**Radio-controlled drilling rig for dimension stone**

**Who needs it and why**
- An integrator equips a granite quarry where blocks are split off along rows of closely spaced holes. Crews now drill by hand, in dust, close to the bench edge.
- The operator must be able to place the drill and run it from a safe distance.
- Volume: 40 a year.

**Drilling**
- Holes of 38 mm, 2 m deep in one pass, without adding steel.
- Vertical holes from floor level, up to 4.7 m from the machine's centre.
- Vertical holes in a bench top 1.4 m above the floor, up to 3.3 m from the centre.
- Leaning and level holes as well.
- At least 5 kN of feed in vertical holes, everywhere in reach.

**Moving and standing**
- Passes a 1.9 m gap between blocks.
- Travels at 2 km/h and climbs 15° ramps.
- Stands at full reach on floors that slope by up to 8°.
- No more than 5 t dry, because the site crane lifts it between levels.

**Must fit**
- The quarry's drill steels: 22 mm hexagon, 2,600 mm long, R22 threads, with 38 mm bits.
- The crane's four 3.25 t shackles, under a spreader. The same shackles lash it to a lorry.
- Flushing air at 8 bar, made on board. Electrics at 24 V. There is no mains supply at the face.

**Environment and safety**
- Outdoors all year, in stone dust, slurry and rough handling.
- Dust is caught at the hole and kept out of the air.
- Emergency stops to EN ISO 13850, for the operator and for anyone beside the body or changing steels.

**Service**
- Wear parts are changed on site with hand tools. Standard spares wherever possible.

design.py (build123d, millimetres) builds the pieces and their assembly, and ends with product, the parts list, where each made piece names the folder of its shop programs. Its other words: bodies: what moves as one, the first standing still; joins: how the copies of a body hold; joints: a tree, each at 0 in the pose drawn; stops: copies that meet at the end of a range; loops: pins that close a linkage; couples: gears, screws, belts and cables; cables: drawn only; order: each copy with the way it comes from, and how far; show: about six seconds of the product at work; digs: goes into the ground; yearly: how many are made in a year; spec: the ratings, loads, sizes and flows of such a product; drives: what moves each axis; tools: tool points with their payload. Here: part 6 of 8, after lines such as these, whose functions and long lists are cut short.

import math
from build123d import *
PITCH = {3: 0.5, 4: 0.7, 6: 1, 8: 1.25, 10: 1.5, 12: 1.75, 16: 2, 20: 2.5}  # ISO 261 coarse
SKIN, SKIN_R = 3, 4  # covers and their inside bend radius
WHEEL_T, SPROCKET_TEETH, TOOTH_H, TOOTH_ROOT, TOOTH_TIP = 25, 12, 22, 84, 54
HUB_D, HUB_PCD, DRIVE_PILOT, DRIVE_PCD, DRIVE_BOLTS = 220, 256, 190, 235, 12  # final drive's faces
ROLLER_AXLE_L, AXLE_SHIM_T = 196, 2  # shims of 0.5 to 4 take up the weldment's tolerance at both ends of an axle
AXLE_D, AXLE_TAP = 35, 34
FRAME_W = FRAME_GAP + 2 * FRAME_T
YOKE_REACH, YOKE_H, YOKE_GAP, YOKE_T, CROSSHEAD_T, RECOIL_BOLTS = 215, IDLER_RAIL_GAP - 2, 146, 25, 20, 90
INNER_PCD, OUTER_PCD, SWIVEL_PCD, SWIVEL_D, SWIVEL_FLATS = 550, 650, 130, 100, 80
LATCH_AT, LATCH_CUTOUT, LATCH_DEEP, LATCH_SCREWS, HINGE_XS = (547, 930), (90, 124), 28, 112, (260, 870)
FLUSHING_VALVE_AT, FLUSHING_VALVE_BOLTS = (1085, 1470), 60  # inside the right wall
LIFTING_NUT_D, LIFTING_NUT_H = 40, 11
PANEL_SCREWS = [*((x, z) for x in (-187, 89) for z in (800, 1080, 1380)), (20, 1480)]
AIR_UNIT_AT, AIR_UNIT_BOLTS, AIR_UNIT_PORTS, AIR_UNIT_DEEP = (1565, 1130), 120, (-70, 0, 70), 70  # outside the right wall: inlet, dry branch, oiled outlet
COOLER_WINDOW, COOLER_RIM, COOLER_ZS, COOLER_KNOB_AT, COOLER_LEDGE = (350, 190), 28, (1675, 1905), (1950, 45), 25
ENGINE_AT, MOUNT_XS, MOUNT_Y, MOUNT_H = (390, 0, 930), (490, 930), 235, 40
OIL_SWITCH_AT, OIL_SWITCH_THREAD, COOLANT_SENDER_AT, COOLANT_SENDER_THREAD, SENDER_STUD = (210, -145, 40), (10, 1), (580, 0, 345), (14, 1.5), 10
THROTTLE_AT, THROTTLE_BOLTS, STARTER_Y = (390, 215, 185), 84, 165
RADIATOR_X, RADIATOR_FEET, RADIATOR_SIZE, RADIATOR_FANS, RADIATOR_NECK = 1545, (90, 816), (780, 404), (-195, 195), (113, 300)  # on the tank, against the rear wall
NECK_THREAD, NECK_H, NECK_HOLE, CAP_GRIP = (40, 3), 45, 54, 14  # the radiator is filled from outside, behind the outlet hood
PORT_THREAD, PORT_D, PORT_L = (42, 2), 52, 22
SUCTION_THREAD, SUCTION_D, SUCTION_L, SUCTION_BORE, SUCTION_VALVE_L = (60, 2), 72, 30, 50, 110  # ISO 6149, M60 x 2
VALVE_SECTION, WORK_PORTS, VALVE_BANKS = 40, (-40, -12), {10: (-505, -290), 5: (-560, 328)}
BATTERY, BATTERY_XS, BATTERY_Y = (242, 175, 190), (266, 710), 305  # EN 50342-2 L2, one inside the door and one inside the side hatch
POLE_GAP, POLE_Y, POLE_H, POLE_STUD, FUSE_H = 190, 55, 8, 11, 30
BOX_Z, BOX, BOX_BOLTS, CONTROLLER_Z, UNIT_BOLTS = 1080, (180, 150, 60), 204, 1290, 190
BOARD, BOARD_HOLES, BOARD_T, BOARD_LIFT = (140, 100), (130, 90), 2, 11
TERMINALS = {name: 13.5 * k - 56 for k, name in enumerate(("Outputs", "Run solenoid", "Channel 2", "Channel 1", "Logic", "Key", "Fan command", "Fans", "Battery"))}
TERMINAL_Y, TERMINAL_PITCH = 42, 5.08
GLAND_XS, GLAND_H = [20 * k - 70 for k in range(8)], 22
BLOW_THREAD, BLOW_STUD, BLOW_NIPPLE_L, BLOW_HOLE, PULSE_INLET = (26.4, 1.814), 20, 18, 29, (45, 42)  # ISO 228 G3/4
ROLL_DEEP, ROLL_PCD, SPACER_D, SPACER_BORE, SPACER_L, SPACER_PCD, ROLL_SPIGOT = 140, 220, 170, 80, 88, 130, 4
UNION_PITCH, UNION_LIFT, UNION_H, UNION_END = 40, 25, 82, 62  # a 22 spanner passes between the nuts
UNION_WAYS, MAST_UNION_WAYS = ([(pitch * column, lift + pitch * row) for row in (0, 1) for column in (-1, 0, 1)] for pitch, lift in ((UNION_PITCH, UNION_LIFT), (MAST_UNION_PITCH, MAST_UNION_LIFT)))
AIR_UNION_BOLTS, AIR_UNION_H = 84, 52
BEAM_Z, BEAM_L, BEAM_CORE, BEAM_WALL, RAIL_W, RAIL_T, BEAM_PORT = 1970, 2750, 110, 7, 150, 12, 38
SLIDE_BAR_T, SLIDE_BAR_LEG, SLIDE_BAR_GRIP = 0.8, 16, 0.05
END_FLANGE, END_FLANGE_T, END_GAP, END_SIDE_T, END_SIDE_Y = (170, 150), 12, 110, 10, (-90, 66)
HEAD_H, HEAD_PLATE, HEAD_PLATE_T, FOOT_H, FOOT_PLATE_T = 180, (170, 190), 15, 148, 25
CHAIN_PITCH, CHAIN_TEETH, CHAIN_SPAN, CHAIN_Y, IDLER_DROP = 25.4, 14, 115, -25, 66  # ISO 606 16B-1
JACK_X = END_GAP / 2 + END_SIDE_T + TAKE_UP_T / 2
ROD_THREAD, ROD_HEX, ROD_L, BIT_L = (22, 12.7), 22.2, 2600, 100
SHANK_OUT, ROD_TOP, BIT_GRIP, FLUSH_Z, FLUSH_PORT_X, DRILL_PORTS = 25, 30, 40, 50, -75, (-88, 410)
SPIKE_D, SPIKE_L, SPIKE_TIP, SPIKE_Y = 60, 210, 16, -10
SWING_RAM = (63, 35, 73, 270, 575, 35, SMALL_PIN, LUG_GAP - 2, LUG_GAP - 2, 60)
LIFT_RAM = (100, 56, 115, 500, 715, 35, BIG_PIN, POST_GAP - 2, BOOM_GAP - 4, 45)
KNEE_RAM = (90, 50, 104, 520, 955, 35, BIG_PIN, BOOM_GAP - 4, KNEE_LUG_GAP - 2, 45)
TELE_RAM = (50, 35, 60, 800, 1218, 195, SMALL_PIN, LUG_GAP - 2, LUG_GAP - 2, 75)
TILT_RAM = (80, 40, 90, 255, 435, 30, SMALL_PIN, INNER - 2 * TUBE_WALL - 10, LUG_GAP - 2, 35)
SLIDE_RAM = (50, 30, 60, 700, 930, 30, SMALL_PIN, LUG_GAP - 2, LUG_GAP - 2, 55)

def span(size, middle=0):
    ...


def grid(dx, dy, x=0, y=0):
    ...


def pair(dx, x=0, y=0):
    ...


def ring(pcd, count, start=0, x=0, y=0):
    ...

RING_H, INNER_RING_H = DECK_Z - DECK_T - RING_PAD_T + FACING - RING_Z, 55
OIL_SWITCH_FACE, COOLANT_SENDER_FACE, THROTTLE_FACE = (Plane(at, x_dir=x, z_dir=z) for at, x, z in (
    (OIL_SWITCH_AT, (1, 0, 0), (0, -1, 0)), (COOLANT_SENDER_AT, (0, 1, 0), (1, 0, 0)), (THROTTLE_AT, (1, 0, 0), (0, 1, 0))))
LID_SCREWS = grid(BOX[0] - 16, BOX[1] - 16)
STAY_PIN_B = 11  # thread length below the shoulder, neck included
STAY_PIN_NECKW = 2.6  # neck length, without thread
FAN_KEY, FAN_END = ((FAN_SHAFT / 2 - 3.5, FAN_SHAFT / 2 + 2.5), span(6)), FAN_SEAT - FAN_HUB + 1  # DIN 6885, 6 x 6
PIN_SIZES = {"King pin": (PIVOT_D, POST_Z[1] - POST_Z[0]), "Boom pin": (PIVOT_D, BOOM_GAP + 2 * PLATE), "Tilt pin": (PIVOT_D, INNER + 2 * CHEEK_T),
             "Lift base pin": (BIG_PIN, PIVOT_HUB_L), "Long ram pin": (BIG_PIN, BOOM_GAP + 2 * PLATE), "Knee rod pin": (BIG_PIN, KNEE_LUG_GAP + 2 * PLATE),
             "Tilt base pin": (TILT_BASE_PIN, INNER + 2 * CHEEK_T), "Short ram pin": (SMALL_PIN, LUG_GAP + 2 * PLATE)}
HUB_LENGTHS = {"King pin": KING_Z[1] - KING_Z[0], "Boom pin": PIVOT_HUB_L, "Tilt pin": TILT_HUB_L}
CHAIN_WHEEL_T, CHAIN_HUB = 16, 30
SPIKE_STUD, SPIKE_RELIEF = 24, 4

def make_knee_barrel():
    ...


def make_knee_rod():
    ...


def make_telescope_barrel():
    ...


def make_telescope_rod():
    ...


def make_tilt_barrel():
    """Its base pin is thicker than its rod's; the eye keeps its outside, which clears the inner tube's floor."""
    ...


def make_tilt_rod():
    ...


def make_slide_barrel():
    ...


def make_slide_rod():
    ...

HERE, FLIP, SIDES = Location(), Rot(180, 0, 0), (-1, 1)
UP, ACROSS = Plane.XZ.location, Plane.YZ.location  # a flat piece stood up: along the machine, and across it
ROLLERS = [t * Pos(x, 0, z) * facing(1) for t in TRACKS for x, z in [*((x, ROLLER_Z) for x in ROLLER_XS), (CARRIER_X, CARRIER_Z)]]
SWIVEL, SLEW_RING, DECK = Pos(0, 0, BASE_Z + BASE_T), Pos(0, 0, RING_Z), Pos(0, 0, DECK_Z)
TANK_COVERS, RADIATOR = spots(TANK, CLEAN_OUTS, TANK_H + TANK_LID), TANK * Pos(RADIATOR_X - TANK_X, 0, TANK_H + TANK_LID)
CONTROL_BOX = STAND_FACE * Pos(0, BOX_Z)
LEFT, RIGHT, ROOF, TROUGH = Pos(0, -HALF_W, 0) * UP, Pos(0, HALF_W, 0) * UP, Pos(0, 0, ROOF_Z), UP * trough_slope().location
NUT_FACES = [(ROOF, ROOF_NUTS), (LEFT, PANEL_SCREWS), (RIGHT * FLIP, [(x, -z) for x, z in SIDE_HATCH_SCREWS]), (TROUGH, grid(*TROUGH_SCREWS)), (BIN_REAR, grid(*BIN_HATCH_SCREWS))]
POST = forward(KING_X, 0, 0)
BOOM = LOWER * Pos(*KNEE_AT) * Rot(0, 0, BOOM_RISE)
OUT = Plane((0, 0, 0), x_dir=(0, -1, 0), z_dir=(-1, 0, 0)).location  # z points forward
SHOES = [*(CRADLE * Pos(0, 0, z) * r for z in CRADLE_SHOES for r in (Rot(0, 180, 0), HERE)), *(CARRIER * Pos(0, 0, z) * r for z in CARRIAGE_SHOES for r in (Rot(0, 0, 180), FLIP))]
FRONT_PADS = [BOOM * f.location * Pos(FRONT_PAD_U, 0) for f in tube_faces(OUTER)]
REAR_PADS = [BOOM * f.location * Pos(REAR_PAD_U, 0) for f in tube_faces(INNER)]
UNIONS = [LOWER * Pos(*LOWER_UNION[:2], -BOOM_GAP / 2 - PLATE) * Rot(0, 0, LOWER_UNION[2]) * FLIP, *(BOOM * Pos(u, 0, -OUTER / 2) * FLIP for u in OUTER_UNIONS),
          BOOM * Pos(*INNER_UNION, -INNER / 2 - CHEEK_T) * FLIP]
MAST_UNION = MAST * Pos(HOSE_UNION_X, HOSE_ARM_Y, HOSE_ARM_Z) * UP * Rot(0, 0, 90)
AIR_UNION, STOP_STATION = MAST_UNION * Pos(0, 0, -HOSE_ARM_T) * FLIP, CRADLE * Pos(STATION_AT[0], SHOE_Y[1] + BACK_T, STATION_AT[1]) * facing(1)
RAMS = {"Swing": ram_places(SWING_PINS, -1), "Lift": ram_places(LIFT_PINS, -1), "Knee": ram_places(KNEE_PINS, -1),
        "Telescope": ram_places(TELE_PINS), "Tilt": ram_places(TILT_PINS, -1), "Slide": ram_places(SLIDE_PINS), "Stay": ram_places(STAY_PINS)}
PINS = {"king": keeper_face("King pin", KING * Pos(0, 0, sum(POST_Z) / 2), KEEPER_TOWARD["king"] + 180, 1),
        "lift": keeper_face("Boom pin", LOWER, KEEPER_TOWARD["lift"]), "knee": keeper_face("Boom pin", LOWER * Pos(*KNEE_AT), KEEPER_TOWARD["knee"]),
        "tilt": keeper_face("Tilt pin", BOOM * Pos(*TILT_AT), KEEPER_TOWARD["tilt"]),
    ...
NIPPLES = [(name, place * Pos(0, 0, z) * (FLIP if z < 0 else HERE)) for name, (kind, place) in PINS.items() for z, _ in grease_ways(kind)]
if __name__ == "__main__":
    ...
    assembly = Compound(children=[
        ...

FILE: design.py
        RAMS["Knee"][0] * make_knee_barrel(),  # Knee barrel-1
        RAMS["Knee"][1] * make_knee_rod(),  # Knee rod-1
        RAMS["Telescope"][0] * make_telescope_barrel(),  # Telescope barrel-1
        RAMS["Telescope"][1] * make_telescope_rod(),  # Telescope rod-1
        RAMS["Tilt"][0] * make_tilt_barrel(),  # Tilt barrel-1
        RAMS["Tilt"][1] * make_tilt_rod(),  # Tilt rod-1
        RAMS["Slide"][0] * make_slide_barrel(),  # Slide barrel-1
        RAMS["Slide"][1] * make_slide_rod(),  # Slide rod-1
    ])


# ---------------------------------------------------------------- product: names and steps
TOP, UNDER, REAR, FRONT, FAR, NEAR = [0, 0, 1], [0, 0, -1], [1, 0, 0], [-1, 0, 0], [0, 1, 0], [0, -1, 0]


def xyz(v):
    return [round(c, 4) + 0 for c in (v.position if isinstance(v, Location) else v)]


def way(frame, x=0, y=0, z=0):
    return xyz((frame * Pos(x, y, z)).position - frame.position)


def the(piece, first=1, last=None, step=1):
    return [f"{piece}-{k}" for k in range(first, (last or first) + 1, step)]


def put(names, source=None, travel=300):
    names = [names] if isinstance(names, str) else names
    return {"put": names, "from": source, "travel": travel} if source else {"put": names}


def led(names, *path):
    return {"put": names, "path": list(path)}


def group(name, steps):
    return {"group": name, "steps": steps}


def parts(steps):
    return [name for step in steps for name in (parts(step["steps"]) if "group" in step else step["put"]) if name[0] != "@"]


def joined(how, base, *others):
    return [[name, base, how] for names in others for name in names]


def pinned(name):
    """A hub's shims are slid in beside it. The pin goes in, its keeper slides into the slot and is bolted."""
    k, (kind, place) = list(PINS).index(name) + 1, PINS[name]
    number, out = [n for n in PINS if PINS[n][0] == kind].index(name) + 1, way(place, z=1)
    shims = [put(the("Pivot shim", 2 * k - 1, 2 * k), (NEAR, REAR, TOP, TOP)[k - 1], 110)] if kind in HUB_LENGTHS else []
    return [*shims, put(the(kind, number), out, PIN_SIZES[kind][1] + 20), led(the("Keeper", k), way(place, x=8), way(place, z=60)),
            put(the("Keeper bolt", 2 * k - 1, 2 * k), out, 60), *[put(the("Grease nipple", n), way(at, z=1), 15) for n, (owner, at) in enumerate(NIPPLES, 1) if owner == name]]


def bushed(piece, first, frame):
    return [put(the(piece, first), way(frame, z=-1), 80), put(the(piece, first + 1), way(frame, z=1), 80)]


def unions_on(*numbers):
    return [put(names, way(UNIONS[k - 1], z=1), 100) for k in numbers for names in (the("Union block", k), the("Union bolt", 2 * k - 1, 2 * k))]


def ram(name):
    return [f"{name} barrel-1", f"{name} rod-1"]


def track_steps(k):
    out, inward, steps = (NEAR, FAR)[k - 1], (FAR, NEAR)[k - 1], []
    steps += [put(names, UNDER if n % 5 else TOP, 200) for n in range(5 * k - 4, 5 * k + 1) for names in (the("Roller", n) + the("Roller axle", n), the("Axle shim", 2 * n - 1, 2 * n))]
    steps += [group(f"tensioner {k}", [put(the("Crosshead", k)), put(the("Yoke leg", 2 * k - 1, 2 * k), REAR), put(the("Recoil unit", k), FRONT),
                                       put(the("Recoil bolt", 2 * k - 1, 2 * k), REAR), put(the("Idler hub", k) + the("Idler disc", k), REAR, 400)]),
              put(f"@tensioner {k}", REAR, 900), put(the("Idler axle", k), out)]
    for side, first in ((NEAR, 0), (FAR, 1)):
        steps += [put(the("Axle retainer", 2 * k - 1 + first), side, 60), put(the("Axle bolt", 10 * k - 9 + first, 10 * k, 2) + the("Axle bolt", 19 + 2 * k + first), side, 80)]
    return steps + [put(the("Travel motor", k) + the("Travel hub", k), out, 500), put(the("Travel motor bolt", DRIVE_BOLTS * (k - 1) + 1, DRIVE_BOLTS * k), inward, 200),
                    put(the("Sprocket", k), out), put(the("Sprocket bolt", 8 * k - 7, 8 * k), out), {"put": the("Rubber track", k), "in_place": "wound"},
                    put(the("Frame cover", 3 * k - 2, 3 * k), out, 100), put(the("Frame cover bolt", 12 * k - 11, 12 * k), out, 100)]


CHASSIS_STEPS = [
    put("Base plate-1"), put(the("Cross beam", 1, 2), UNDER), put("Frame side-1", NEAR), put("Frame side-2", FAR), put(the("Frame bulkhead", 1, 4), UNDER), put(the("Frame top", 1, 2), TOP),
    put("Frame outer side-1", NEAR), put("Frame outer side-2", FAR), put(the("Idler rail", 1, 8), REAR, 400), put(the("Lashing lug", 1, 2), FRONT), put(the("Lashing lug", 3, 4), REAR),
    put(the("Motor plate", 1, 2), FRONT), put(the("Motor shell", 1, 3, 2), TOP), put(the("Motor shell", 2, 4, 2), UNDER), put(the("Motor cheek", 1, 2), FRONT),
    put(the("Carrier bracket", 1, 2), TOP), put("Drum-1", TOP), put("Ring seat-1", TOP), *track_steps(1), *track_steps(2),
    put(["Swivel body-1", "Swivel spindle-1"], TOP, 400), put(the("Swivel bolt", 1, 4), TOP, 500), put(["Inner ring-1", "Outer ring-1"], TOP), put(the("Inner ring bolt", 1, 12), TOP),
    put(the("Belly cover", 1, 2), UNDER, 60), put(the("Belly bolt", 1, 4), UNDER, 60)]
DECK_STEPS = [
    group("deck", [put("Deck-1"), put(["Ring pad-1", *the("Keel", 1, 2), *the("Crane lug", 1, 4)], UNDER), put(the("Nose web", 1, 2), TOP), put("Nose bulkhead-1", TOP, 400), put(the("Nose plate", 1, 2), FRONT),
                   put("Nose front-1", FRONT), put("King hub-1", TOP, 400), put("Nose back-1", TOP, 400), put("Web tie-1", TOP),
                   put(the("Swing lug", 1, 2), FAR), put(the("Sill", 1, 2), TOP), put("Rear sill-1", TOP), put("Upright-1", REAR), put("Upright cap-1", TOP),
                   put(the("Sill bracket", 1, 2), NEAR), put("Stay bracket-1", TOP), *bushed("Pivot bush", 1, HERE)]),
    put("@deck", TOP, 500), put(the("Outer ring bolt", 1, 8), TOP, 500), put(["Slew motor-1", "Slew pinion-1"], TOP, 600), put(the("Slew motor bolt", 1, 4), TOP, 500), put("Deck plug-1", TOP, 40)]
POST_STEPS = [
    group("post", [put("Post front-1"), put(the("Post ear", 1, 2), REAR), put("Post side-1", NEAR), put("Post side-2", FAR), put("Pivot hub-1", FAR), put(the("Swing arm", 1, 2), FAR),
                   *bushed("Pivot bush", 3, POST)]),
    put("@post", FRONT, 400), *pinned("king"), *pinned("swing rod")]
POWER_STEPS = [
    led(ram("Swing"), [0, 100, 0], [0, 0, 500]), *pinned("swing base"), put(the("Engine mount", 1, 4), TOP),
    group("engine", [put("Engine-1"), put("Pump-1", FRONT), put(the("Pump bolt", 1, 2), FRONT), put("Oil switch-1", NEAR, 60), put("Coolant sender-1", REAR, 60),
                     put("Throttle actuator-1", FAR, 100), put(the("Throttle screw", 1, 2), FAR, 100)]), put("@engine", TOP, 900), put(the("Engine bolt", 1, 4), TOP, 80),
    group("tank", [put("Tank floor-1"), put("Tank wall-1", TOP), put("Tank front-1", TOP, 500), put([*the("Tank divider", 1, 2), "Tank baffle-1"], TOP, 500), put(["Oil lid-1", "Fuel lid-1"], TOP),
                   put(the("Tank socket", 1, 3), TOP), put([*the("Tank socket", 4, 6), "Tank socket-9", "Suction socket-1"], FRONT), put(the("Tank socket", 7, 8), UNDER), put(the("Drain plug", 1, 2), UNDER),
                   put(["Suction valve-1", "Fuel cock-1", "Oil sender-1", *the("Sight glass", 1, 2)], FRONT), put(the("Tank cover", 1, 2), TOP), put(the("Tank cover bolt", 1, 12), TOP),
                   put(the("Filler cap", 1, 2) + ["Return filter-1"], TOP, 400)]),
    led(["@tank"], [0, 0, 130], [40, 0, 0], [0, 0, 900]), put(the("Tank bolt", 1, 4), TOP, 60), put("Header tank-1", TOP, 500), put(the("Header bolt", 1, 2), TOP, 500),
    put("Radiator-1", TOP, 500), put(the("Radiator bolt", 1, 4), TOP, 500),
    put("Compressor-1", TOP, 900), put(the("Compressor bolt", 1, 4), TOP, 900),
    put(["Boom valves-1", "Drill valves-1", "Feed limiter-1"], TOP, 900), put(the("Valve bolt", 1, 10), TOP, 900),
    put("Tilt switch-1", TOP, 900), put(the("Tilt switch screw", 1, 2), TOP, 900),
    group("stand", [put("Stand foot-1"), put("Control stand-1", TOP), put(["Receiver-1", "Safety relay-1"], FAR), put(the("Module screw", 7, 10), FAR)]),
    put("@stand", TOP, 900), put(the("Stand bolt", 1, 2), TOP, 900), put(["Control box-1", "Controller-1", "Isolator-1"], NEAR), put(the("Module screw", 1, 6), NEAR),
    put("Stop board-1", NEAR), put(the("Board screw", 1, 4), NEAR), put("Control lid-1", NEAR), put(the("Lid screw", 1, 4), NEAR),
    *[led([name], [0, 0, 105], [0, 30 * s, 0], [0, 0, 75], [0, 400 * s, 0]) for s, name in zip(SIDES, the("Battery", 1, 2))], put(the("Battery strap", 1, 2), TOP, 900),
    put(the("Battery bolt", 1, 4), TOP, 900), put("Terminal fuse-1", TOP, 30), put(the("Terminal nut", 1, 2), TOP, 900), led(["Terminal nut-3"], [0, 0, 30], [0, 400, 0]),
    put(the("Clamp half", 1, 3, 2), TOP), put("Sill pipe-1", TOP), put(the("Clamp half", 2, 4, 2), TOP), put(the("Clamp plate", 1, 2), TOP), put(the("Clamp bolt", 1, 4), TOP)]
NUT_STARTS = [sum(len(points) for _, points in NUT_FACES[:k]) for k in range(len(NUT_FACES) + 1)]
CLINCH_NUTS = [the("Clinch nut", first + 1, last) for first, last in zip(NUT_STARTS, NUT_STARTS[1:])]
COLLECTOR_STEPS = [
    put("Bin back-1"), put("Bin side-1", NEAR), put("Bin shell-1", NEAR), put(CLINCH_NUTS[-1], FRONT, 20), put("Filter plate-1", TOP),
    put("Inlet chute-1", NEAR, 400), put("Inlet wall-1", NEAR), put("Inlet top-1", FRONT), put("Bin floor-1", NEAR, 400),
    *[put(name, UNDER) for name in the("Hopper side", 1, 4) + ["Hopper mouth-1", "Spout-1"]], put("Bin flange-1", TOP), put("Grommet-5", UNDER, 30),
    put(the("Filter", 1, 4), TOP, 700), put(the("Filter screw", 1, 8), TOP), put("Bin hatch-1", REAR), put(the("Wing screw", 1, 4), REAR),
    group("sleeve", [put("Dust sleeve-1"), put("Sleeve band-1", TOP)]), put("@sleeve", UNDER)]
BLOW_STEPS = [step for k in (1, 2) for step in (
    group(f"blow tube {k}", [put(the("Blow tube", k)), put(the("Blow nipple", k), FAR), put(the("Blow tube cap", k), NEAR)]),
    led([f"@blow tube {k}"], [0, -BLOW_STUD - 10, 0], [0, 0, 200]), put(the("Pulse valve", k), FAR, 60))]
FAN_STEPS = [
    group("scroll", [put("Scroll floor-1"), put("Scroll wall-1", TOP), put(the("Scroll lip", 1, 2) + the("Scroll post", 1, 4), TOP), put("Fan guard-1", REAR)]), put("@scroll", TOP), put(the("Scroll floor bolt", 1, 4), TOP),
    group("fan", [put("Scroll top-1"), put(["Fan motor-1", "Fan shaft-1"], TOP), put(the("Fan bolt", 1, 4), TOP), put("Impeller-1", UNDER),
                  put("Shaft washer-2", UNDER), put("Shaft bolt-2", UNDER)]), put("@fan", TOP), put(the("Scroll bolt", 1, 4), TOP)]
DOOR_STEPS = [put("Door-1"), put("Door mesh-1", FAR), put(the("Door rib", 1, 2), FAR), put(["Door rail-1", "Stay lug-1"], FAR)]
LATCH_STEPS = [put(["Latch case-1", "Latch handle-1"], FAR, 100), put(the("Latch screw", 1, 2), NEAR)]
HOUSING_STEPS = [
    group("housing", [
        put("Roof-1"), put(the("Nose cover", 1, 2), FRONT), put(the("Trough cheek", 1, 2), UNDER, 600), put("Trough floor-1", UNDER, 600), put("Left wall-1", NEAR), put("Right wall-1", FAR),
        *[put(nuts, way(frame, z=-1), 20) for nuts, (frame, _) in zip(CLINCH_NUTS[:-1], NUT_FACES)], put(the("Grommet", 1, 3), TOP, 30), put("Grommet-4", FAR, 30),
        put(the("Lifting nut", 1, 4), UNDER, 30), put(the("Lifting plug", 1, 4), TOP, 30), put("Flushing valve-1", NEAR, 100), put(the("Flushing valve screw", 1, 2), FAR), put(the("Door buffer", 1, 2), NEAR, 30),
        group("side hatch", [put("Side hatch-1"), put(the("Hatch handle", 2, 3), FAR)]), group("trough hatch", [put("Trough hatch-1"), put("Hatch handle-1", way(TROUGH, z=1))]),
        put("@side hatch", FAR), put("@trough hatch", way(TROUGH, z=1)), put(the("Hatch screw", 1, 4), way(TROUGH, z=1)), put(the("Hatch screw", 5, 10), FAR),
        put("Cheek plug-1", FAR, 100), put("Cheek plug-2", NEAR, 100), group("door", DOOR_STEPS), put("@door", NEAR, 100),
        put(the("Hinge wall leaf", 1) + the("Hinge door leaf", 1), NEAR), put(the("Hinge wall leaf", 2) + the("Hinge door leaf", 2), NEAR), *LATCH_STEPS,
        put(ram("Stay"), FAR, 100), put("Stay pin-1", FRONT, 60),
        put(["Stop button-1", "Aerial-1", "Air unit-1"], FAR), put(["Stop button nut-1", "Aerial nut-1", *the("Air unit screw", 1, 2)], NEAR, 60),
        put(the("Stop button", 2, 3), FRONT), put(the("Stop button nut", 2, 3), REAR, 60),
        group("cowl", [put("Cowl half-1"), put("Cowl half-2", REAR), put(["Cowl end-1", "Cowl grille-1"], UNDER, 400)]),
        group("outlet hood", [put("Outlet hood half-1"), put("Outlet hood half-2", REAR), put("Outlet hood end-1", UNDER)]),
        group("exhaust", [put("Exhaust pipe-1"), put("Exhaust collar-1", UNDER)]), put("@cowl", TOP), put("@outlet hood", TOP), put("@exhaust", TOP), put("Filter switch-1", TOP),
        put(the("Roof screw", 1, 10), TOP, 400), put(the("Collar screw", 1, 3), TOP, 400), put("Clamp half-5", TOP),
        group("air pipe", [put("Air pipe-1"), put("Pipe nipple-1", UNDER), put("Pipe nipple-2", TOP)]), put("@air pipe", TOP, 400), put("Clamp half-6", TOP), put("Clamp plate-3", TOP), put(the("Clamp bolt", 5, 6), TOP),
        group("coolers", [put("Cooler frame-1"), put("Cooler ledge-1", NEAR), put(the("Cooler", 1, 2), FAR), put(the("Cooler screw", 1, 4), NEAR), put("Cooler knob-1", REAR)]), put("@coolers", FAR),
        put(the("Wall bolt", 1, 4), FAR), put(the("Wall nut", 1, 4), NEAR),
        group("collector", COLLECTOR_STEPS), put("@collector", NEAR), put(the("Wall bolt", 5, 8), NEAR, 400), put(the("Wall nut", 5, 8), FAR), *BLOW_STEPS, *FAN_STEPS]),
    put("@housing", TOP, 1300), *[led(the("Sill shim", first, first + 3), [0, 0, -40], [0, 20 * s, 0], [0, 0, -110], [0, 500 * s, 0]) for s, first in zip(SIDES, (1, 5))],
    put(the("Housing screw", 1, 4), NEAR, 500), put(the("Housing screw", 5, 8), FAR), put("Radiator cap-1", TOP, 100),
    led(["Stay pin-2"], [-1000, 0, 0], [0, 0, 150], [0, -200, 0]),
    group("panel", [put("Gauge panel-1"), put(the("Gauge", 1, 5) + the("Knob valve", 1, 2) + the("Switch", 1, 4) + ["Key switch-1", "Hour meter-1"], NEAR),
                    put(the("Gauge nut", 1, 5) + the("Knob nut", 1, 2) + the("Switch nut", 1, 4) + ["Key switch nut-1"], FAR)]),
    put("@panel", NEAR), put(the("Panel screw", 1, len(PANEL_SCREWS)), NEAR)]
LOWER_STEPS = [
    group("lower boom", [put("Boom side-1"), put("Boom back-1", FAR), put("Boom front-1", FAR), put("Boom side-2", FAR), *unions_on(1)]),
    put("@lower boom", TOP, 400), *pinned("lift"), put(ram("Lift"), FRONT, 400), *pinned("lift rod")]
ALONG, ABOVE, BELOW = way(BOOM, x=1), way(BOOM, y=1), way(BOOM, y=-1)
INNER_STEPS = [
    put("Inner tube-1"), put("Head cheek-1", NEAR), put("Head cheek-2", FAR), put("Head cover-1", ABOVE), put("Head floor-1", BELOW), put(the("Telescope rod lug", 1, 2), ABOVE), *unions_on(4),
    *[put(names, way(pad, z=1), 60) for k, pad in enumerate(REAR_PADS, 1) for names in (the("Rear pad", k), the("Rear pad screw", 2 * k - 1, 2 * k))]]
OUTER_STEPS = [
    group("outer boom", [put("Outer tube-1"), put("Root cheek-1", NEAR), put("Root cheek-2", FAR), put("Pivot hub-2", FAR), put("Mouth collar-1", ALONG), put(the("Knee lug", 1, 2), BELOW),
                         put(the("Telescope base lug", 1, 2), ABOVE), *bushed("Pivot bush", 5, POST), *unions_on(2, 3), group("inner boom", INNER_STEPS), put("@inner boom", ALONG, 1200),
                         *[step for k, pad in enumerate(FRONT_PADS, 1) for step in (
                             led(the("Front pad", k), way(pad, x=160), way(pad, z=200)), put(the("Front pad bolt", 2 * k - 1, 2 * k), way(pad, z=1), 60))],
                         put(ram("Telescope"), ABOVE), *pinned("telescope base"), *pinned("telescope rod")]),
    put("@outer boom", TOP, 400), *pinned("knee"), put(ram("Knee"), BELOW, 100), *pinned("knee base"), *pinned("knee rod")]
WRIST_STEPS = [
    group("wrist", [put("Tilt face-1"), put(the("Tilt ear", 1, 2), REAR), put("Tilt hub-1", FAR), *bushed("Pivot bush", 7, POST), put(["Roll case-1", "Roll ring-1"], FRONT),
                    put(the("Roll case bolt", 1, 6), REAR)]),
    put(ram("Tilt"), ALONG, 700), *pinned("tilt base"), put("@wrist", FRONT), *pinned("tilt"), *pinned("tilt rod")]


def shoe_steps(first):
    return [step for k in range(first, first + 4) for step in (
        group(f"shoe {k}", [put(the("Shoe", k)), put(the("Shoe liner", k), TOP), put(the("Liner screw", k), way(SHOES[k - 1], x=1), 60)]), put(f"@shoe {k}", way(SHOES[k - 1], x=1), 60))]


CRADLE_STEPS = [
    group("cradle", [put("Cradle side-1"), put("Cradle back-1", FRONT), put(the("Cradle rib", 1, 2), FAR), put(the("Slide lug", 1, 2), FAR),
                     put(["Stop station-1", "Stop station head-1"], FAR), put(the("Stop station screw", 1, 2), FAR)]),
    put("Roll spacer-1", FRONT), put("@cradle", FRONT), put(the("Cradle bolt", 1, 6), FRONT, 400)]
CARRIAGE_STEPS = [
    *shoe_steps(5), group("carriage", [put("Carriage-1"), put("Chain comb-1", FAR)]), put("@carriage", NEAR), put(the("Shoe bolt", 9, 16), NEAR),
    put(["Rock drill-1", "Drill shank-1"], NEAR), put(the("Lock washer", 1, 4), NEAR), put(the("Drill bolt", 1, 4), NEAR)]
MAST_STEPS = [
    group("mast", [
        put("Feed beam-1"), put(the("Slide bar", 1, 2), FRONT, 40), put(the("Slide bar", 3, 4), REAR, 40),
        group("head", [put("End flange-1"), put(the("Head side", 1, 2), TOP), put("Head plate-1", TOP)]), put("@head", TOP), put(the("Beam bolt", 1, 4), TOP),
        group("foot", [put("Foot plate-1"), put(the("Foot side", 1, 2), TOP), put("End flange-2", TOP), put(the("Slide lug", 3, 4), TOP), put("Hood cup-1", UNDER)]),
        put("@foot", UNDER), put(the("Beam bolt", 5, 8), UNDER), put("Feed sprocket-1", NEAR), put(["Feed motor-1", "Feed shaft-1"], FRONT), put(the("Feed motor bolt", 1, 4), FRONT),
        put("Shaft washer-1", REAR), put("Shaft bolt-1", REAR), put(["Chain idler-1", "Chain idler sleeve-1"], NEAR), put(the("Axle shim", 21, 22), NEAR), put("Take up block-1", REAR), put("Take up block-2", FRONT),
        put("Chain idler bolt-1", FRONT), put("Chain idler nut-1", REAR, 30), {"put": ["Feed chain-1"], "in_place": "threaded"},
        *[step for k in (1, 2) for step in (group(f"jack {k}", [put(the("Jack screw", k)), put(the("Jack nut", k), UNDER, 80)]), put(f"@jack {k}", TOP, 80))], put("Inclinometer-1", TOP), put(the("Inclinometer screw", 1, 2), TOP), put("Sensor housing-1", TOP),
        put(the("Sensor housing bolt", 1, 2), TOP), put("Signal lamp-1", TOP), put("Cable gland-1", REAR), put("Foot spike-1", UNDER),
        group("guide", [put("Guide housing-1"), put("Suction elbow-1", FRONT)]), put("@guide", TOP), put(the("Guide bolt", 1, 4), TOP),
        group("skirt", [put("Hood skirt-1"), put("Skirt band-1", TOP)]), put("@skirt", UNDER), put("Hose arm-1", FRONT), put(the("Hose arm bolt", 1, 2), FRONT), put(the("Hose arm nut", 1, 2), REAR, 30),
        put("Mast union block-1", NEAR, 100), put(the("Mast union bolt", 1, 2), NEAR, 120), put("Air union-1", FAR), put(the("Air union bolt", 1, 2), FAR),
        *CARRIAGE_STEPS, put("Drill rod-1", UNDER, ROD_L), put("Drill bit-1", UNDER), put("Guide bush-1", FRONT, 100), put("Guide bush-2", REAR, 100), put(the("Guide bush bolt", 1, 4), TOP, 60), *shoe_steps(1)]),
    put("@mast", NEAR, 400), put(the("Shoe bolt", 1, 8), FAR), put(ram("Slide"), FAR, 100), *pinned("slide base"), *pinned("slide rod")]
ORDER = [*CHASSIS_STEPS, *DECK_STEPS, *POWER_STEPS, *HOUSING_STEPS, *POST_STEPS, *LOWER_STEPS, *pinned("lift base"), *OUTER_STEPS, *WRIST_STEPS, *CRADLE_STEPS, *MAST_STEPS]

# Each copy belongs to the first of these that names it.
CLAIMS = {
    **{f"{side} sprocket": the("Travel hub", k) + the("Sprocket", k) + the("Sprocket bolt", 8 * k - 7, 8 * k) for k, side in enumerate(("left", "right"), 1)},
    **{f"{side} idler": the("Idler disc", k) for k, side in enumerate(("left", "right"), 1)},
    **{f"roller {k}": the("Roller", k) for k in range(1, len(ROLLERS) + 1)},
    **{f"{name.lower()} {part}": [f"{name} {part}-1"] for name in RAMS for part in ("barrel", "rod")},
    "slew pinion": ["Slew pinion-1"], "fan": ["Fan shaft-1", "Impeller-1", "Shaft washer-2", "Shaft bolt-2"], "latch": ["Latch handle-1"], "door": parts(DOOR_STEPS + LATCH_STEPS) + the("Hinge door leaf", 1, 2) + ["Stay pin-1"],
    "drill steel": ["Drill shank-1", "Drill rod-1", "Drill bit-1"], "feed sprocket": ["Feed shaft-1", "Feed sprocket-1", "Shaft washer-1", "Shaft bolt-1"], "chain idler": ["Chain idler-1"],
    "carriage": parts(CARRIAGE_STEPS), "cradle": parts(CRADLE_STEPS + shoe_steps(1) + pinned("slide base")) + the("Shoe bolt", 1, 8) + ["Roll ring-1"],
    "mast": parts(MAST_STEPS), "inner boom": parts(INNER_STEPS + pinned("telescope rod") + pinned("tilt") + pinned("tilt base")), "wrist": parts(WRIST_STEPS),
    "lower boom": parts(LOWER_STEPS + pinned("knee") + pinned("knee base")), "outer boom": parts(OUTER_STEPS), "post": parts(POST_STEPS + pinned("lift base")),
    "upper": parts(DECK_STEPS + POWER_STEPS + HOUSING_STEPS) + ["Outer ring-1", "Swivel spindle-1"], "undercarriage": parts(CHASSIS_STEPS)}
OWNERS = {name: body for body, names in reversed(CLAIMS.items()) for name in names}


def joint(name, kind, on, moves, at, axis, limits=None, **more):
    return {"name": name, "type": kind, "on": on, "moves": moves, "at": xyz(at), "axis": axis, **({"range": limits} if limits else {}), **more}


def ram_joints(name, on, sizes):
    """A cylinder swings on its base pin, and its rod slides from the closed length through the stroke."""
    (base, eye), key, (stroke, closed) = RAMS[name], name.lower(), sizes[3:5]
    out = (eye.position - base.position).length - closed
    return [joint(f"{key} barrel", "hinge", on, f"{key} barrel", base, way(base, z=1)),
            joint(f"{key} rod", "slide", f"{key} barrel", f"{key} rod", eye, way(base, x=1), [round(-out, 1), round(stroke - out, 1)])]


def drive(name, by, rated, peak, speed):
    return {"joint": name, "by": by, "rated": rated, "peak": peak, "speed": speed, "brake": True}


# ---------------------------------------------------------------- product: pieces
RED, BLACK, SLATE, GREY, BLUE = "#c8282a paint", "#17181c paint", "#2f3a48 paint", "#7d858c paint", "#4f5f70 paint"
S235, S355, S690, DC01, STAINLESS = "mild steel S235", "structural steel S355", "structural steel S690QL", "steel DC01", "stainless steel 304"


def made(material, finish, *names):
    return {name: {"folder": name.lower().replace(" ", "_"), "material": material, "finish": finish} for name in names}


def bought(what, finish, grams, threads=(), material="steel"):
    return {"bought": what, "finish": finish, "material": material, "grams": grams, **({"threads": list(threads)} if threads else {})}


def unit(what, fixed, moving):
    """The two pieces of a unit that moves, each as (name, finish, grams, threads)."""
    return {piece[0]: bought(what, *piece[1:]) for piece in (fixed, moving)}


def tapped(d, points, start, end, frame=HERE, pitch=None, male=False):
    return [{"male": male, "d": d, "pitch": pitch or PITCH[d], "from": xyz(frame * Pos(x, y, start)), "to": xyz(frame * Pos(x, y, end))} for x, y in points]


def stud(d, pitch, start, end):
    return tapped(d, [(0, 0)], start, end, pitch=pitch, male=True)


def cylinder(name, sizes, barrel_grams, rod_grams, rod="chrome"):
    return unit(f"hydraulic cylinder {sizes[0]}/{sizes[1]} x {sizes[3]}, 210 bar, with counterbalance valve and CAN stroke sensor", (f"{name} barrel", BLACK, barrel_grams), (f"{name} rod", rod, rod_grams))


# Bolts are class 10.9. Every screw that goes into a tapped hole takes medium thread locker.
FASTENERS = {
    "ISO4017 M6x75": ["Clamp bolt"], "ISO4017 M8x16": ["Scroll floor bolt", "Keeper bolt", "Tank cover bolt", "Header bolt"], "ISO4017 M8x20": ["Fan bolt", "Scroll bolt", "Air union bolt"],
    "ISO4017 M8x25": ["Sensor housing bolt", "Shaft bolt", "Guide bolt", "Battery bolt"], "ISO4017 M8x90": ["Union bolt"], "ISO4017 M8x110": ["Mast union bolt"],
    "ISO4017 M10x12": ["Front pad bolt"], "ISO4017 M10x16": ["Frame cover bolt"],
    "ISO4017 M10x20": ["Wall bolt", "Radiator bolt"], "ISO4017 M10x25": ["Belly bolt", "Tank bolt"], "ISO4017 M10x30": ["Swivel bolt", "Valve bolt", "Shoe bolt", "Stand bolt"],
    "ISO4017 M10x45": ["Compressor bolt", "Guide bush bolt"], "ISO4017 M10x80": ["Jack screw"], "ISO4017 M10x120": ["Feed motor bolt"], "ISO4017 M10x140": ["Hose arm bolt"],
    "ISO4017 M12x30": ["Engine bolt", "Drill bolt"],
    "ISO4017 M12x35": ["Travel motor bolt", "Slew motor bolt", "Pump bolt", "Beam bolt"], "ISO4017 M12x40": ["Recoil bolt"], "ISO4017 M12x45": ["Sprocket bolt"], "ISO4017 M16x35": ["Axle bolt"],
    "ISO4017 M16x45": ["Roll case bolt"], "ISO4017 M16x75": ["Inner ring bolt"], "ISO4017 M16x130": ["Cradle bolt"], "ISO4017 M16x180": ["Chain idler bolt"], "ISO4017 M20x70": ["Outer ring bolt"],
    "ISO7380 M3x8": ["Board screw"], "ISO7380 M6x10": ["Module screw", "Latch screw", "Filter screw"], "ISO7380 M6x12": ["Panel screw", "Roof screw", "Hatch screw", "Flushing valve screw", "Stop station screw"],
    "ISO7380 M6x16": ["Lid screw", "Inclinometer screw", "Collar screw", "Throttle screw", "Tilt switch screw"], "ISO7380 M8x16": ["Cooler screw", "Housing screw", "Air unit screw"], "ISO7380 M10x16": ["Lifting plug"],
    "ISO10642 M6x14": ["Rear pad screw"],
    "ISO4026 M8x25": ["Liner screw"], "ISO4032 M8": ["Terminal nut"], "ISO4032 M10": ["Jack nut"], "ISO7040 M10": ["Wall nut", "Hose arm nut"], "ISO7040 M16": ["Chain idler nut"], "ISO4035 M16x1.5": ["Knob nut", "Aerial nut"],
    "ISO4035 M12x1": ["Switch nut"], "CLINCH M6": ["Clinch nut"], "GLAND M16": ["Cable gland"]}
PIECES = {
    **made(S235, RED, "Stay lug", "Door rib", "Door rail"),
    **made(S235, BLACK, "Stay bracket", "Frame cover", "Belly cover", "Battery strap", "Carrier bracket", "Boom back", "Boom front", "Control stand", "Stand foot", "Cooler frame", "Cooler ledge",
           "Hose arm", "Tank floor", "Oil lid", "Fuel lid", "Exhaust collar", "Exhaust pipe"),
    **made(S355, BLACK, "Frame side", "Frame outer side", "Frame top", "Frame bulkhead", "Motor plate", "Motor shell", "Motor cheek", "Cross beam", "Base plate", "Drum", "Ring seat",
           "Ring pad", "Yoke leg", "Crosshead", "Deck", "Sill", "Rear sill", "Keel", "Nose web", "Idler rail", "Lashing lug", "Crane lug", "Nose front", "Nose bulkhead", "Nose back",
           "Web tie", "Nose plate", "King hub", "Swing lug", "Sill bracket", "Post side", "Post ear", "Post front", "Swing arm", "Pivot hub", "Tilt hub", "Boom side", "Outer tube", "Root cheek", "Mouth collar",
           "Knee lug", "Telescope base lug", "Telescope rod lug", "Inner tube", "Tilt ear", "Tilt face", "Cradle side", "Cradle back", "Cradle rib", "Slide lug", "Shoe",
           "End flange", "Head side", "Head plate", "Foot side", "Foot plate", "Carriage", "Chain comb"),
    **made(S690, BLACK, "Head cheek", "Head cover", "Head floor"),
    **made(S355, "zinc steel", "Keeper", "Axle retainer", "Shaft washer", "Take up block"), **made(DC01, "zinc steel", "Axle shim", "Sill shim"),
    **made(S355, BLUE, "Upright", "Upright cap"), **made(S355, GREY, "Guide housing", "Suction elbow", "Hood cup"),
    **made(DC01, RED, "Left wall", "Right wall", "Roof", "Nose cover", "Trough cheek", "Trough floor", "Trough hatch", "Side hatch", "Door"), **made(DC01, BLACK, "Door mesh", "Tank wall", "Tank front", "Tank divider", "Tank baffle"),
    **made(DC01, SLATE, "Gauge panel", "Cowl half", "Cowl end", "Cowl grille", "Outlet hood half", "Outlet hood end", "Bin back", "Bin shell", "Bin hatch", "Bin side", "Bin floor",
           "Inlet wall", "Inlet chute", "Inlet top", "Hopper side", "Hopper mouth", "Scroll wall", "Scroll lip", "Fan guard"),
    **made(S235, SLATE, "Spout", "Filter plate", "Bin flange", "Scroll floor", "Scroll post", "Scroll top"), **made(STAINLESS, "stainless steel", "Sill pipe", "Air pipe", "Blow tube", "Blow tube cap"),
    **made("steel C45", BLACK, "Sprocket", "Foot spike"), **made("alloy steel 42CrMo4", "steel", "Idler axle", *PIN_SIZES), **made("wear steel 450 HB", "steel", "Guide bush"),
    **made("phosphor bronze", "bronze", "Pivot bush", "Front pad"), **made("acetal (POM)", "#e8e6dc plastic", "Rear pad", "Shoe liner"),
    **made("aluminium 6063-T6", "#1c1e26 paint", "Feed beam"), **made("aluminium 6061-T6", "#1c1e26 paint", "Roll spacer", "Sensor housing"),
    **made("rubber", "#8a6fd0 rubber", "Hood skirt"), **made("FR4", "green", "Stop board"),
    **{name: {"bought": size} for size, names in FASTENERS.items() for name in names},
    **unit("final drive: two-speed piston motor, 48:1 planetary gearbox and brake, 4.5 kNm at 180 bar", ("Travel motor", BLACK, 24000, tapped(12, ring(DRIVE_PCD, DRIVE_BOLTS), -FRAME_W / 2, 18 - FRAME_W / 2)),
           ("Travel hub", "#3a3f44 paint", 31000, tapped(12, ring(HUB_PCD, 8), -WHEEL_T / 2, -WHEEL_T / 2 - 22))),
    **unit("track roller 140, oil-filled, with floating face seals",
           ("Roller axle", "steel", 1800, [t for end in span(ROLLER_AXLE_L) for t in tapped(16, [(0, 0)], end, end - math.copysign(AXLE_TAP, end))]), ("Roller", BLACK, 14000)),
    **unit("track idler 396, oil-filled, with floating face seals, bore 35", ("Idler hub", "steel", 1500), ("Idler disc", BLACK, 25000)),
    **unit("slewing ball bearing 700, internal gear m6 z80", ("Inner ring", "steel", 42000), ("Outer ring", "steel", 44000, tapped(20, ring(OUTER_PCD, 8, 22.5), RING_H, RING_H - 45))),
    **unit("hydraulic swivel joint, 6 ways, 250 bar", ("Swivel body", BLACK, 14000), ("Swivel spindle", "steel", 10000)),
    **unit("slew motor with 20:1 planetary gearbox, brake, absolute CAN encoder and pinion m6 z16, 1.5 kNm", ("Slew motor", BLACK, 27000), ("Slew pinion", "steel", 4500)),
    **unit("worm slewing drive 9 inch, 61:1, with orbital motor and absolute CAN encoder, 4 kNm", ("Roll case", BLACK, 36000, tapped(16, ring(ROLL_PCD, 6), 0, 32)),
           ("Roll ring", BLACK, 16000, tapped(16, ring(SPACER_PCD, 6), ROLL_DEEP, ROLL_DEEP - 36))),
    **unit("orbital motor with planetary gearbox, brake valve and encoder, 400 Nm", ("Feed motor", BLACK, 16000),
           ("Feed shaft", "steel", 1700, tapped(8, [(0, 0)], 1 - CHAIN_WHEEL_T / 2 - CHAIN_HUB, 23 - CHAIN_WHEEL_T / 2 - CHAIN_HUB))),

    **unit("hydraulic rock drill 6 kW, 140 bar, with rotation motor 385 Nm, air flushing and R22 shank", ("Rock drill", BLACK, 65000),
           ("Drill shank", "steel", 2200, tapped(ROD_THREAD[0], [(0, 0)], -SHANK_OUT, ROD_TOP, pitch=ROD_THREAD[1]))),
    **unit("hydraulic gear motor 5 cm3, 6000 rpm, keyed shaft 18", ("Fan motor", SLATE, 3800), ("Fan shaft", "steel", 270, tapped(8, [(0, 0)], FAN_END, FAN_END + 22))),
    **unit("idler sprocket 16B-1 z14 on a sealed bearing with spacer sleeve", ("Chain idler sleeve", "steel", 850), ("Chain idler", "steel", 1100)),
    **unit("gas spring with eyes 10/22, stroke 300, length 704, 800 N", ("Stay barrel", BLACK, 270), ("Stay rod", "chrome", 236)),
    "Stay pin": bought("shoulder screw 8 x 12, M6, ISO 7379, 12.9", "blackened steel", 11.9, stud(6, PITCH[6], -STAY_PIN_NECKW, -STAY_PIN_B), "alloy steel 12.9"),
    "Lock washer": bought("spring lock washer M12, DIN 127 B, 12.2 x 21.1 x 2.5", "zinc steel", 4),
    "Grommet": {**bought("rubber grommet 60 x 49, 3 mm panel", "black rubber", 12, material="rubber"), "flexible": True},
    **unit("weld-on hinge 80", ("Hinge wall leaf", RED, 110), ("Hinge door leaf", RED, 80)),
    **unit("recessed quarter-turn latch", ("Latch case", "stainless steel", 420, tapped(6, pair(LATCH_SCREWS), -SKIN, -SKIN - 6)), ("Latch handle", "black plastic", 140)),
    **cylinder("Swing", SWING_RAM, 5200, 4600), **cylinder("Lift", LIFT_RAM, 22000, 18000, "blackened steel"), **cylinder("Knee", KNEE_RAM, 19500, 15500),
    **cylinder("Telescope", TELE_RAM, 9000, 9500), **cylinder("Tilt", TILT_RAM, 6600, 4900), **cylinder("Slide", SLIDE_RAM, 6500, 5200),
    "Rubber track": bought("rubber track 350 x 109 x 43, steel cored", "#2a2c2b rubber", 200000, material="rubber"),
    "Recoil unit": bought("track recoil spring with grease cylinder, 25 kN", BLACK, 13000, tapped(12, pair(RECOIL_BOLTS), 0, -24)),
    "Engine": bought("diesel engine, 4 cylinders, 45 kW at 2600 rpm, with 24 V starter and its relay, 35 A alternator, stop solenoid, belt guard, and 25 mm heat shield jackets on manifold and silencer",
                     "#4a5560 paint", 284000, tapped(12, pair(146), 0, -28, (-Plane.YZ).location) + tapped(6, pair(THROTTLE_BOLTS), 0, -16, THROTTLE_FACE.location)
                     + [t for (d, pitch), face in ((OIL_SWITCH_THREAD, OIL_SWITCH_FACE), (COOLANT_SENDER_THREAD, COOLANT_SENDER_FACE))
                        for t in tapped(d, [(0, 0)], 0, -SENDER_STUD - 4, face.location, pitch)], "cast iron"),
    "Oil switch": bought("engine oil pressure switch 0.8 bar, M10 x 1, IP67", "zinc steel", 45, stud(*OIL_SWITCH_THREAD, 0, -SENDER_STUD)),
    "Coolant sender": bought("coolant temperature sender to 130 C, M14 x 1.5, IP67", "brass", 45, stud(*COOLANT_SENDER_THREAD, 0, -SENDER_STUD), "brass"),
    "Oil sender": bought("hydraulic oil level and temperature sender, M42 x 2, IP67", "aluminium", 300, stud(*PORT_THREAD, 0, -SENDER_STUD), "aluminium"),
    "Throttle actuator": bought("governor actuator for the injection pump, 24 V 1.5 A, spring return to stop, IP67", BLACK, 900),
    "Engine mount": bought("rubber engine mount 72 x 40, M12", "black rubber", 420, stud(12, 1.75, 0, -16) + tapped(12, [(0, 0)], MOUNT_H, MOUNT_H - 20)),
    "Pump": bought("load-sensing piston pump 45 cm3 with gear pump 11 cm3, SAE B, 180 bar", BLACK, 29000, material="cast iron"),
    "Radiator": bought("cooling pack 780 x 400, 32 kW water and 15 kW oil, with two guarded hydraulic fans", "#26282b paint", 48000,
                       tapped(NECK_THREAD[0], [RADIATOR_NECK], RADIATOR_SIZE[1] + NECK_H, RADIATOR_SIZE[1] + NECK_H - CAP_GRIP - 6, pitch=NECK_THREAD[1], male=True), "aluminium"),
    "Radiator cap": bought("radiator screw cap 0.9 bar, M40 x 3", "black plastic", 45, tapped(NECK_THREAD[0], [(0, 0)], -CAP_GRIP, 0, pitch=NECK_THREAD[1]), "PA6-GF30"),
    "Pivot shim": bought("pin shim 50.5 x 80, 0.5 to 4 thick to suit", "zinc steel", 47),
    "Suction socket": bought("weld-on socket M60 x 2", BLACK, 290, tapped(SUCTION_THREAD[0], [(0, 0)], SUCTION_L, 0, pitch=SUCTION_THREAD[1])),
    "Suction valve": bought("suction ball valve DN 50, M60 x 2", "aluminium", 1100, stud(*SUCTION_THREAD, 0, -20), "aluminium"),
    "Fuel cock": bought("fuel cock DN 6 with strainer, M42 x 2", "brass", 450, stud(*PORT_THREAD, 0, -20), "brass"),
    "Sight glass": bought("level sight glass M42 x 2", "aluminium", 90, stud(*PORT_THREAD, 0, -20), "aluminium"),
    "Drain plug": bought("screw plug M42 x 2 with NBR seal", "zinc steel", 330, stud(*PORT_THREAD, 0, -20)),
    "Tank cover": bought("tank cleaning cover 190 with NBR seal", "zinc steel", 1300),
    "Deck plug": bought("rubber blanking plug for a hole of 36", "black rubber", 20, material="rubber"),
    "Lifting nut": bought("flanged weld nut M10, flange 40 x 3", RED, 37, tapped(10, [(0, 0)], 0, -LIFTING_NUT_H)),
    "Hatch handle": bought("weld-on bow handle 120", RED, 115),
    "Door buffer": bought("push-in rubber buffer 20, hole 8", "black rubber", 1, material="rubber"),
    "Wing screw": bought("wing screw DIN 316 M6 x 12", "stainless steel", 12, stud(6, 1, 0, -12)),
    "Cooler knob": bought("wing screw DIN 316 M6 x 20", "blackened steel", 14, stud(6, 1, 0, -20)),
    "Pipe nipple": bought("weld-on reducing nipple 50 x G1, 16 bar", "stainless steel", 280, material=STAINLESS),
    "Flushing valve": bought("solenoid air valve G3/4, normally shut, 24 V 10 W", "brass", 1100, tapped(6, pair(FLUSHING_VALVE_BOLTS), 0, 14), "brass"),
    "Air union": bought("bulkhead block with one G3/4 union, 16 bar", "zinc steel", 750),
    "Isolator": bought("battery isolator 24 V 300 A, lockable, IP67", "#b3201c plastic", 350, material="PA6"),
    "Safety relay": bought("safety relay 24 V 3 W, two channels, with feedback loop and manual reset, IP67", "#d8b21c plastic", 400, material="PA6"),
    "Key switch": bought("key switch off-run-start, 22 mm, 24 V 10 A, IP67", "#b4b8bb paint", 80, stud(22, 1.5, 0, -13)),
    "Key switch nut": bought("ring nut M22 x 1.5", "black plastic", 4, tapped(22, [(0, 0)], -4, 4, pitch=1.5), "PA6"),
    "Tank socket": bought("weld-on socket M42 x 2", BLACK, 130, tapped(PORT_THREAD[0], [(0, 0)], PORT_L, 0, pitch=PORT_THREAD[1])),
    "Filler cap": bought("filler breather, M42 x 2", "black plastic", 180, stud(*PORT_THREAD, 0, -20)),
    "Return filter": bought("return filter 10 micron, 200 L/min, with dip tube, M42 x 2", GREY, 2500, stud(*PORT_THREAD, 0, -20)),
    "Compressor": bought("hydraulic screw compressor 1.3 m3/min, 8 bar, with oil separator", "#3b5c8a paint", 62000, material="cast iron"),
    "Boom valves": bought("proportional valve bank, 10 sections with port reliefs, 24 V 0.8 A coils", BLACK, 38000, material="cast iron"),
    "Drill valves": bought("proportional valve bank, 5 sections of 60 L/min, G1/2 ports, 24 V 0.8 A coils", BLACK, 21000, material="cast iron"),
    "Feed limiter": bought("proportional pressure relief valve 10 to 210 bar, 40 L/min, 24 V 0.8 A, open without current, in a block with a 250 bar pressure transducer", "zinc steel", 3800),
    "Air unit": bought("air service unit G1, 16 bar: water trap with 5 micron filter and float drain, branch port, line oiler", "aluminium", 2200, tapped(8, pair(AIR_UNIT_BOLTS), 0, 18), "aluminium"),
    "Header tank": bought("air tank 5 L, 11 bar, EN 286, with check valve at its inlet and drain cock", BLACK, 4200),
    "Battery": bought("AGM starter battery 12 V 60 Ah, 680 A (EN), L2 242 x 175 x 190, M8 studs", "black plastic", 17500,
                      tapped(8, pair(POLE_GAP, 0, POLE_Y), BATTERY[2] + POLE_H, BATTERY[2] + POLE_H + POLE_STUD, male=True), "PP"),
    "Terminal fuse": bought("battery terminal fuse 30 A, M8", "#b3201c plastic", 45, tapped(8, [(0, 0)], 0, POLE_STUD + 3)),
    "Control box": bought("enclosure 180 x 150 x 64, IP66, with glands", "#b9bdc0 plastic", 420,
                          tapped(6, LID_SCREWS, BOX[2], BOX[2] - 16) + tapped(3, grid(*BOARD_HOLES), BOARD_LIFT, BOARD_LIFT - 8), "PC"),
    "Control lid": bought("lid for enclosure 180 x 150", "#b9bdc0 plastic", 130, material="PC"),
    "Controller": bought("mobile CAN controller 24 V, 36 outputs of 2 A, 16 inputs, IP67", "aluminium", 1100, material="aluminium"),
    "Receiver": bought("radio receiver 433 MHz, 24 V 3 W, CAN, with stop contacts, two outputs for the tilt switch and aerial socket, IP67", "#d8b21c plastic", 500, material="PA6"),
    "Aerial": bought("half-wave whip aerial 433 MHz on a spring, with elbow foot M16 x 1.5, IP67", "blackened steel", 150, stud(16, 1.5, 0, -16)),
    "Cheek plug": bought("hole plug 19", "#c8ccd0 plastic", 6, material="PA6"),
    "Gauge": bought("panel pressure gauge 63, 250 bar, back entry", "#e6e8ea paint", 210, stud(63, 1.5, 0, -12)),
    "Gauge nut": bought("ring nut M63 x 1.5", "zinc steel", 40, tapped(63, [(0, 0)], -4, 4, pitch=1.5)),
    "Knob valve": bought("panel relief valve with knob, M16 x 1.5, 210 bar", "#b4b8bb paint", 260, stud(16, 1.5, 0, -20)),
    "Switch": bought("toggle switch 24 V 10 A, M12 x 1, IP67", "#9aa0a4 paint", 35, stud(12, 1, 0, -16)),
    "Hour meter": bought("hour meter 24 V, snap-in", "#9aa0a4 plastic", 40, material="ABS"),
    "Stop button": bought("emergency stop button 22 mm, 2 NC, 24 V 6 A", "#d01818 plastic", 70, stud(22, 1.5, 0, -13), "PA6"),
    "Stop button nut": bought("ring nut M22 x 1.5", "black plastic", 4, tapped(22, [(0, 0)], -4, 4, pitch=1.5), "PA6"),
    **unit("emergency stop station 68 x 68 with lugs and gland, 40 mm head, 2 NC, 24 V 6 A, IP65", ("Stop station", "#d8b21c plastic", 140, (), "ABS"), ("Stop station head", "#d01818 plastic", 28, (), "PA6")),
    "Pulse valve": bought("pulse jet valve G3/4 with union nut, 24 V 12 W", "aluminium", 550, tapped(BLOW_THREAD[0], [(0, 0)], 0, 18, pitch=BLOW_THREAD[1]), "aluminium"),
    "Blow nipple": bought("weld-on hexagon nipple G3/4, 16 bar", "stainless steel", 120, stud(*BLOW_THREAD, 0, -BLOW_STUD), STAINLESS),
    "Filter switch": bought("differential pressure switch 5 to 50 mbar, 24 V, IP65", "aluminium", 400, material="aluminium"),
    "Clamp plate": bought("cover plate DIN 3015, 50", "zinc steel", 60),
    "Clamp half": bought("pipe clamp half DIN 3015, 50", "#c9c4a8 plastic", 70, material="PP"),
    "Cooler": bought("oil cooler 400 x 210 with fan 24 V 80 W", "#101114 paint", 7500, tapped(8, pair(COOLER_WINDOW[0] + 30), 0, 16), "aluminium"),
    "Filter": bought("pleated polyester filter cartridge 110 x 560", "white plastic", 1100, material="PET"),
    "Impeller": bought("radial impeller 300, 6000 rpm, bore 18 with keyway", "aluminium", 1200, material="aluminium"),
    "Dust sleeve": bought("flat discharge sleeve 76", "#e9e9e4 rubber", 260, material="rubber"),
    "Sleeve band": bought("hose clamp 82", "stainless steel", 45), "Skirt band": bought("hose clamp 168", "stainless steel", 80),
    "Grease nipple": bought("grease nipple DIN 71412 A M8 x 1", "zinc steel", 4, stud(8, 1, 0, -5)),
    "Union block": bought("bulkhead block with six 12L unions, 250 bar", "zinc steel", 2800),
    "Mast union block": bought("bulkhead block with four 12L unions, one 15L and one 18L, 250 bar", "zinc steel", 3700),
    "Inclinometer": bought("two-axis CAN inclinometer 24 V 1 W, IP67", "black plastic", 150, material="PBT-GF30"),
    "Tilt switch": bought("two-axis safety tilt switch 24 V 2 W, two channels, with inputs for zero and mute, IP67", "black plastic", 200, material="PBT-GF30"),
    "Signal lamp": bought("LED signal lamp 24 V 3 W, M20 x 1.5", "#f2f2f0 plastic", 90, stud(20, 1.5, 0, -14), "PC"),
    "Slide bar": {**bought(f"clip-on stainless slide bar, U section {RAIL_T} x {SLIDE_BAR_LEG} x {SLIDE_BAR_T}, cut to length", "blackened steel", 770, material=STAINLESS), "flexible": True},
    "Feed sprocket": bought("sprocket 16B-1 z14, bore 32 with keyway", "steel", 1700), "Feed chain": bought("roller chain 16B-1, 244 links", "blackened steel", 16800),
    "Drill rod": bought(f"drill steel H22 x {ROD_L}, R22 at both ends", "blackened steel", 8000, stud(*ROD_THREAD, -SHANK_OUT - ROD_TOP, 0) + stud(*ROD_THREAD, BIT_GRIP - ROD_L, -ROD_L)),
    "Drill bit": bought("button bit 38, R22", "steel", 450, tapped(ROD_THREAD[0], [(0, 0)], 0, -BIT_GRIP, pitch=ROD_THREAD[1]))}
PIECES["Foot spike"]["threads"] = stud(20, PITCH[20], SPIKE_STUD, SPIKE_RELIEF)
PIECES["Foot plate"]["threads"] = tapped(20, [(0, SPIKE_Y)], 0, -FOOT_PLATE_T)
PIECES["End flange"]["threads"] = tapped(10, pair(2 * JACK_X, 0, CHAIN_Y), END_FLANGE_T, 0)


# ---------------------------------------------------------------- product: hoses and cables
HOSE, SUCTION, PALE, STEEL_LINE, AIR_LINE = "black rubber", "#dcdcd2 plastic", "#e9e9e4 plastic", "stainless steel", "#3f7fd0 plastic"
PLUS, WIRE = "#b3201c plastic", "#202225 plastic"
LAGGED = "stainless steel"
SECTIONS = {10: ("lift", "knee", "telescope", "tilt", "roll", "slide", "swing", "slew", "left track", "right track"), 5: ("percussion", "rotation", "feed", "compressor", "fan")}
WRIST_LINES = [(name, side) for side in (0, 1) for name in ("tilt", "roll", "slide")]  # as they lie in the union blocks
DRILL_LINES = [(name, side) for side in (0, 1) for name in ("feed", "percussion", "rotation")]
HAMMER_HOSES, SMALL_HOSE = {("percussion", 0): 21, ("percussion", 1): 24}, 16  # EN 857 2SC: DN 12 out and DN 16 back; DN 8 for feed and rotation
DRILL_HOSES = [HAMMER_HOSES.get(line, SMALL_HOSE) for line in DRILL_LINES]


def position(item):
    return item.position if isinstance(item, Location) else Vector(*item)


def hose(d, finish, *route):
    """route: points, each on the body last named before it."""
    stops = []
    for item in route:
        if isinstance(item, str):
            body = item
        else:
            stops.append((body, position(item)))
    hops = [(b[1] - a[1]).normalized() for a, b in zip(stops, stops[1:])]
    ways = [hops[0], *((a + b).normalized() for a, b in zip(hops, hops[1:])), hops[-1]]
    return {"d": d, "finish": finish, "through": [[body, xyz(at), xyz(heading)] for (body, at), heading in zip(stops, ways)]}


def beside(route, x=0, y=0, z=0):
    return [item if isinstance(item, str) else position(item) + Vector(x, y, z) for item in route]


def leaving(frame, reach=30):
    """The two points with which a hose leaves a port along z; reversed, it arrives."""
    return [frame, frame * Pos(0, 0, reach)]


def union_end(number, line, end):
    """The blocks are counted from the lower boom to the mast."""
    frame, ways = (UNIONS[number - 1], UNION_WAYS) if number <= len(UNIONS) else (MAST_UNION, MAST_UNION_WAYS)
    return leaving(frame * Pos(UNION_END * end, *ways[line]) * Rot(0, 90 * end, 0), 20)


def air_union_end(end):
    return leaving(AIR_UNION * Pos(UNION_END * end, 0, AIR_UNION_H / 2) * Rot(0, 90 * end, 0), 40)


def ram_port(name, sizes, rod_side):
    floor = sizes[9] + 20
    return leaving(RAMS[name][0] * Pos(floor + sizes[5] + sizes[3] - 10 if rod_side else floor + 15, sizes[2] / 2 + 4) * Rot(-90, 0, 0), 10)


def stroke_sensor(name, sizes):
    return [f"{name.lower()} barrel", *leaving(RAMS[name][0] * Pos(sizes[9] + 10, sizes[2] / 2 + 4) * Rot(-90, 0, 0), 15)[::-1]]


def work_port(name, side):
    bank = next(n for n, names in SECTIONS.items() if name in names)
    return leaving(DECK * Pos(*VALVE_BANKS[bank]) * Pos((SECTIONS[bank].index(name) + 0.5 - bank / 2) * VALVE_SECTION, WORK_PORTS[side], 165), 70)


def end_port(bank, y, z):
    return leaving(DECK * Pos(*VALVE_BANKS[bank]) * Pos(bank * VALVE_SECTION / 2 - 1, y, z) * ACROSS, 40)


def radiator_port(y, z, x=-25):
    return leaving(RADIATOR * Pos(x, y, z) * OUT, 70)


def trunk(number):
    """One of twelve lines side by side: out of the nose, past the post and up the lower boom."""
    row, lane = 18 * (number // 3), 16 * (number % 3)
    return [(-700, -185 - lane, 1000 - row), (-790 - row / 2, -160 - lane, 1020 - row), "post", (-830 - row, -125 - lane, 1200), "lower boom", (-815 - row, -125 - lane, 1600)]


def gland(number, terminal, pole=0.5, lane=0):
    """From a terminal of the stop board out through a gland."""
    return [CONTROL_BOX * Pos(TERMINALS[terminal] + pole * TERMINAL_PITCH, -TERMINAL_Y - 2, BOARD_LIFT + BOARD_T + 6),
            *(CONTROL_BOX * Pos(GLAND_XS[number - 1] + lane, -BOX[1] / 2 - out, GLAND_H) for out in (-5, 16, 30))]


def socket(face, z, xs):
    return [leaving(face * Pos(x, z - 75, 21) * Rot(90, 0, 0), 12) for x in xs]
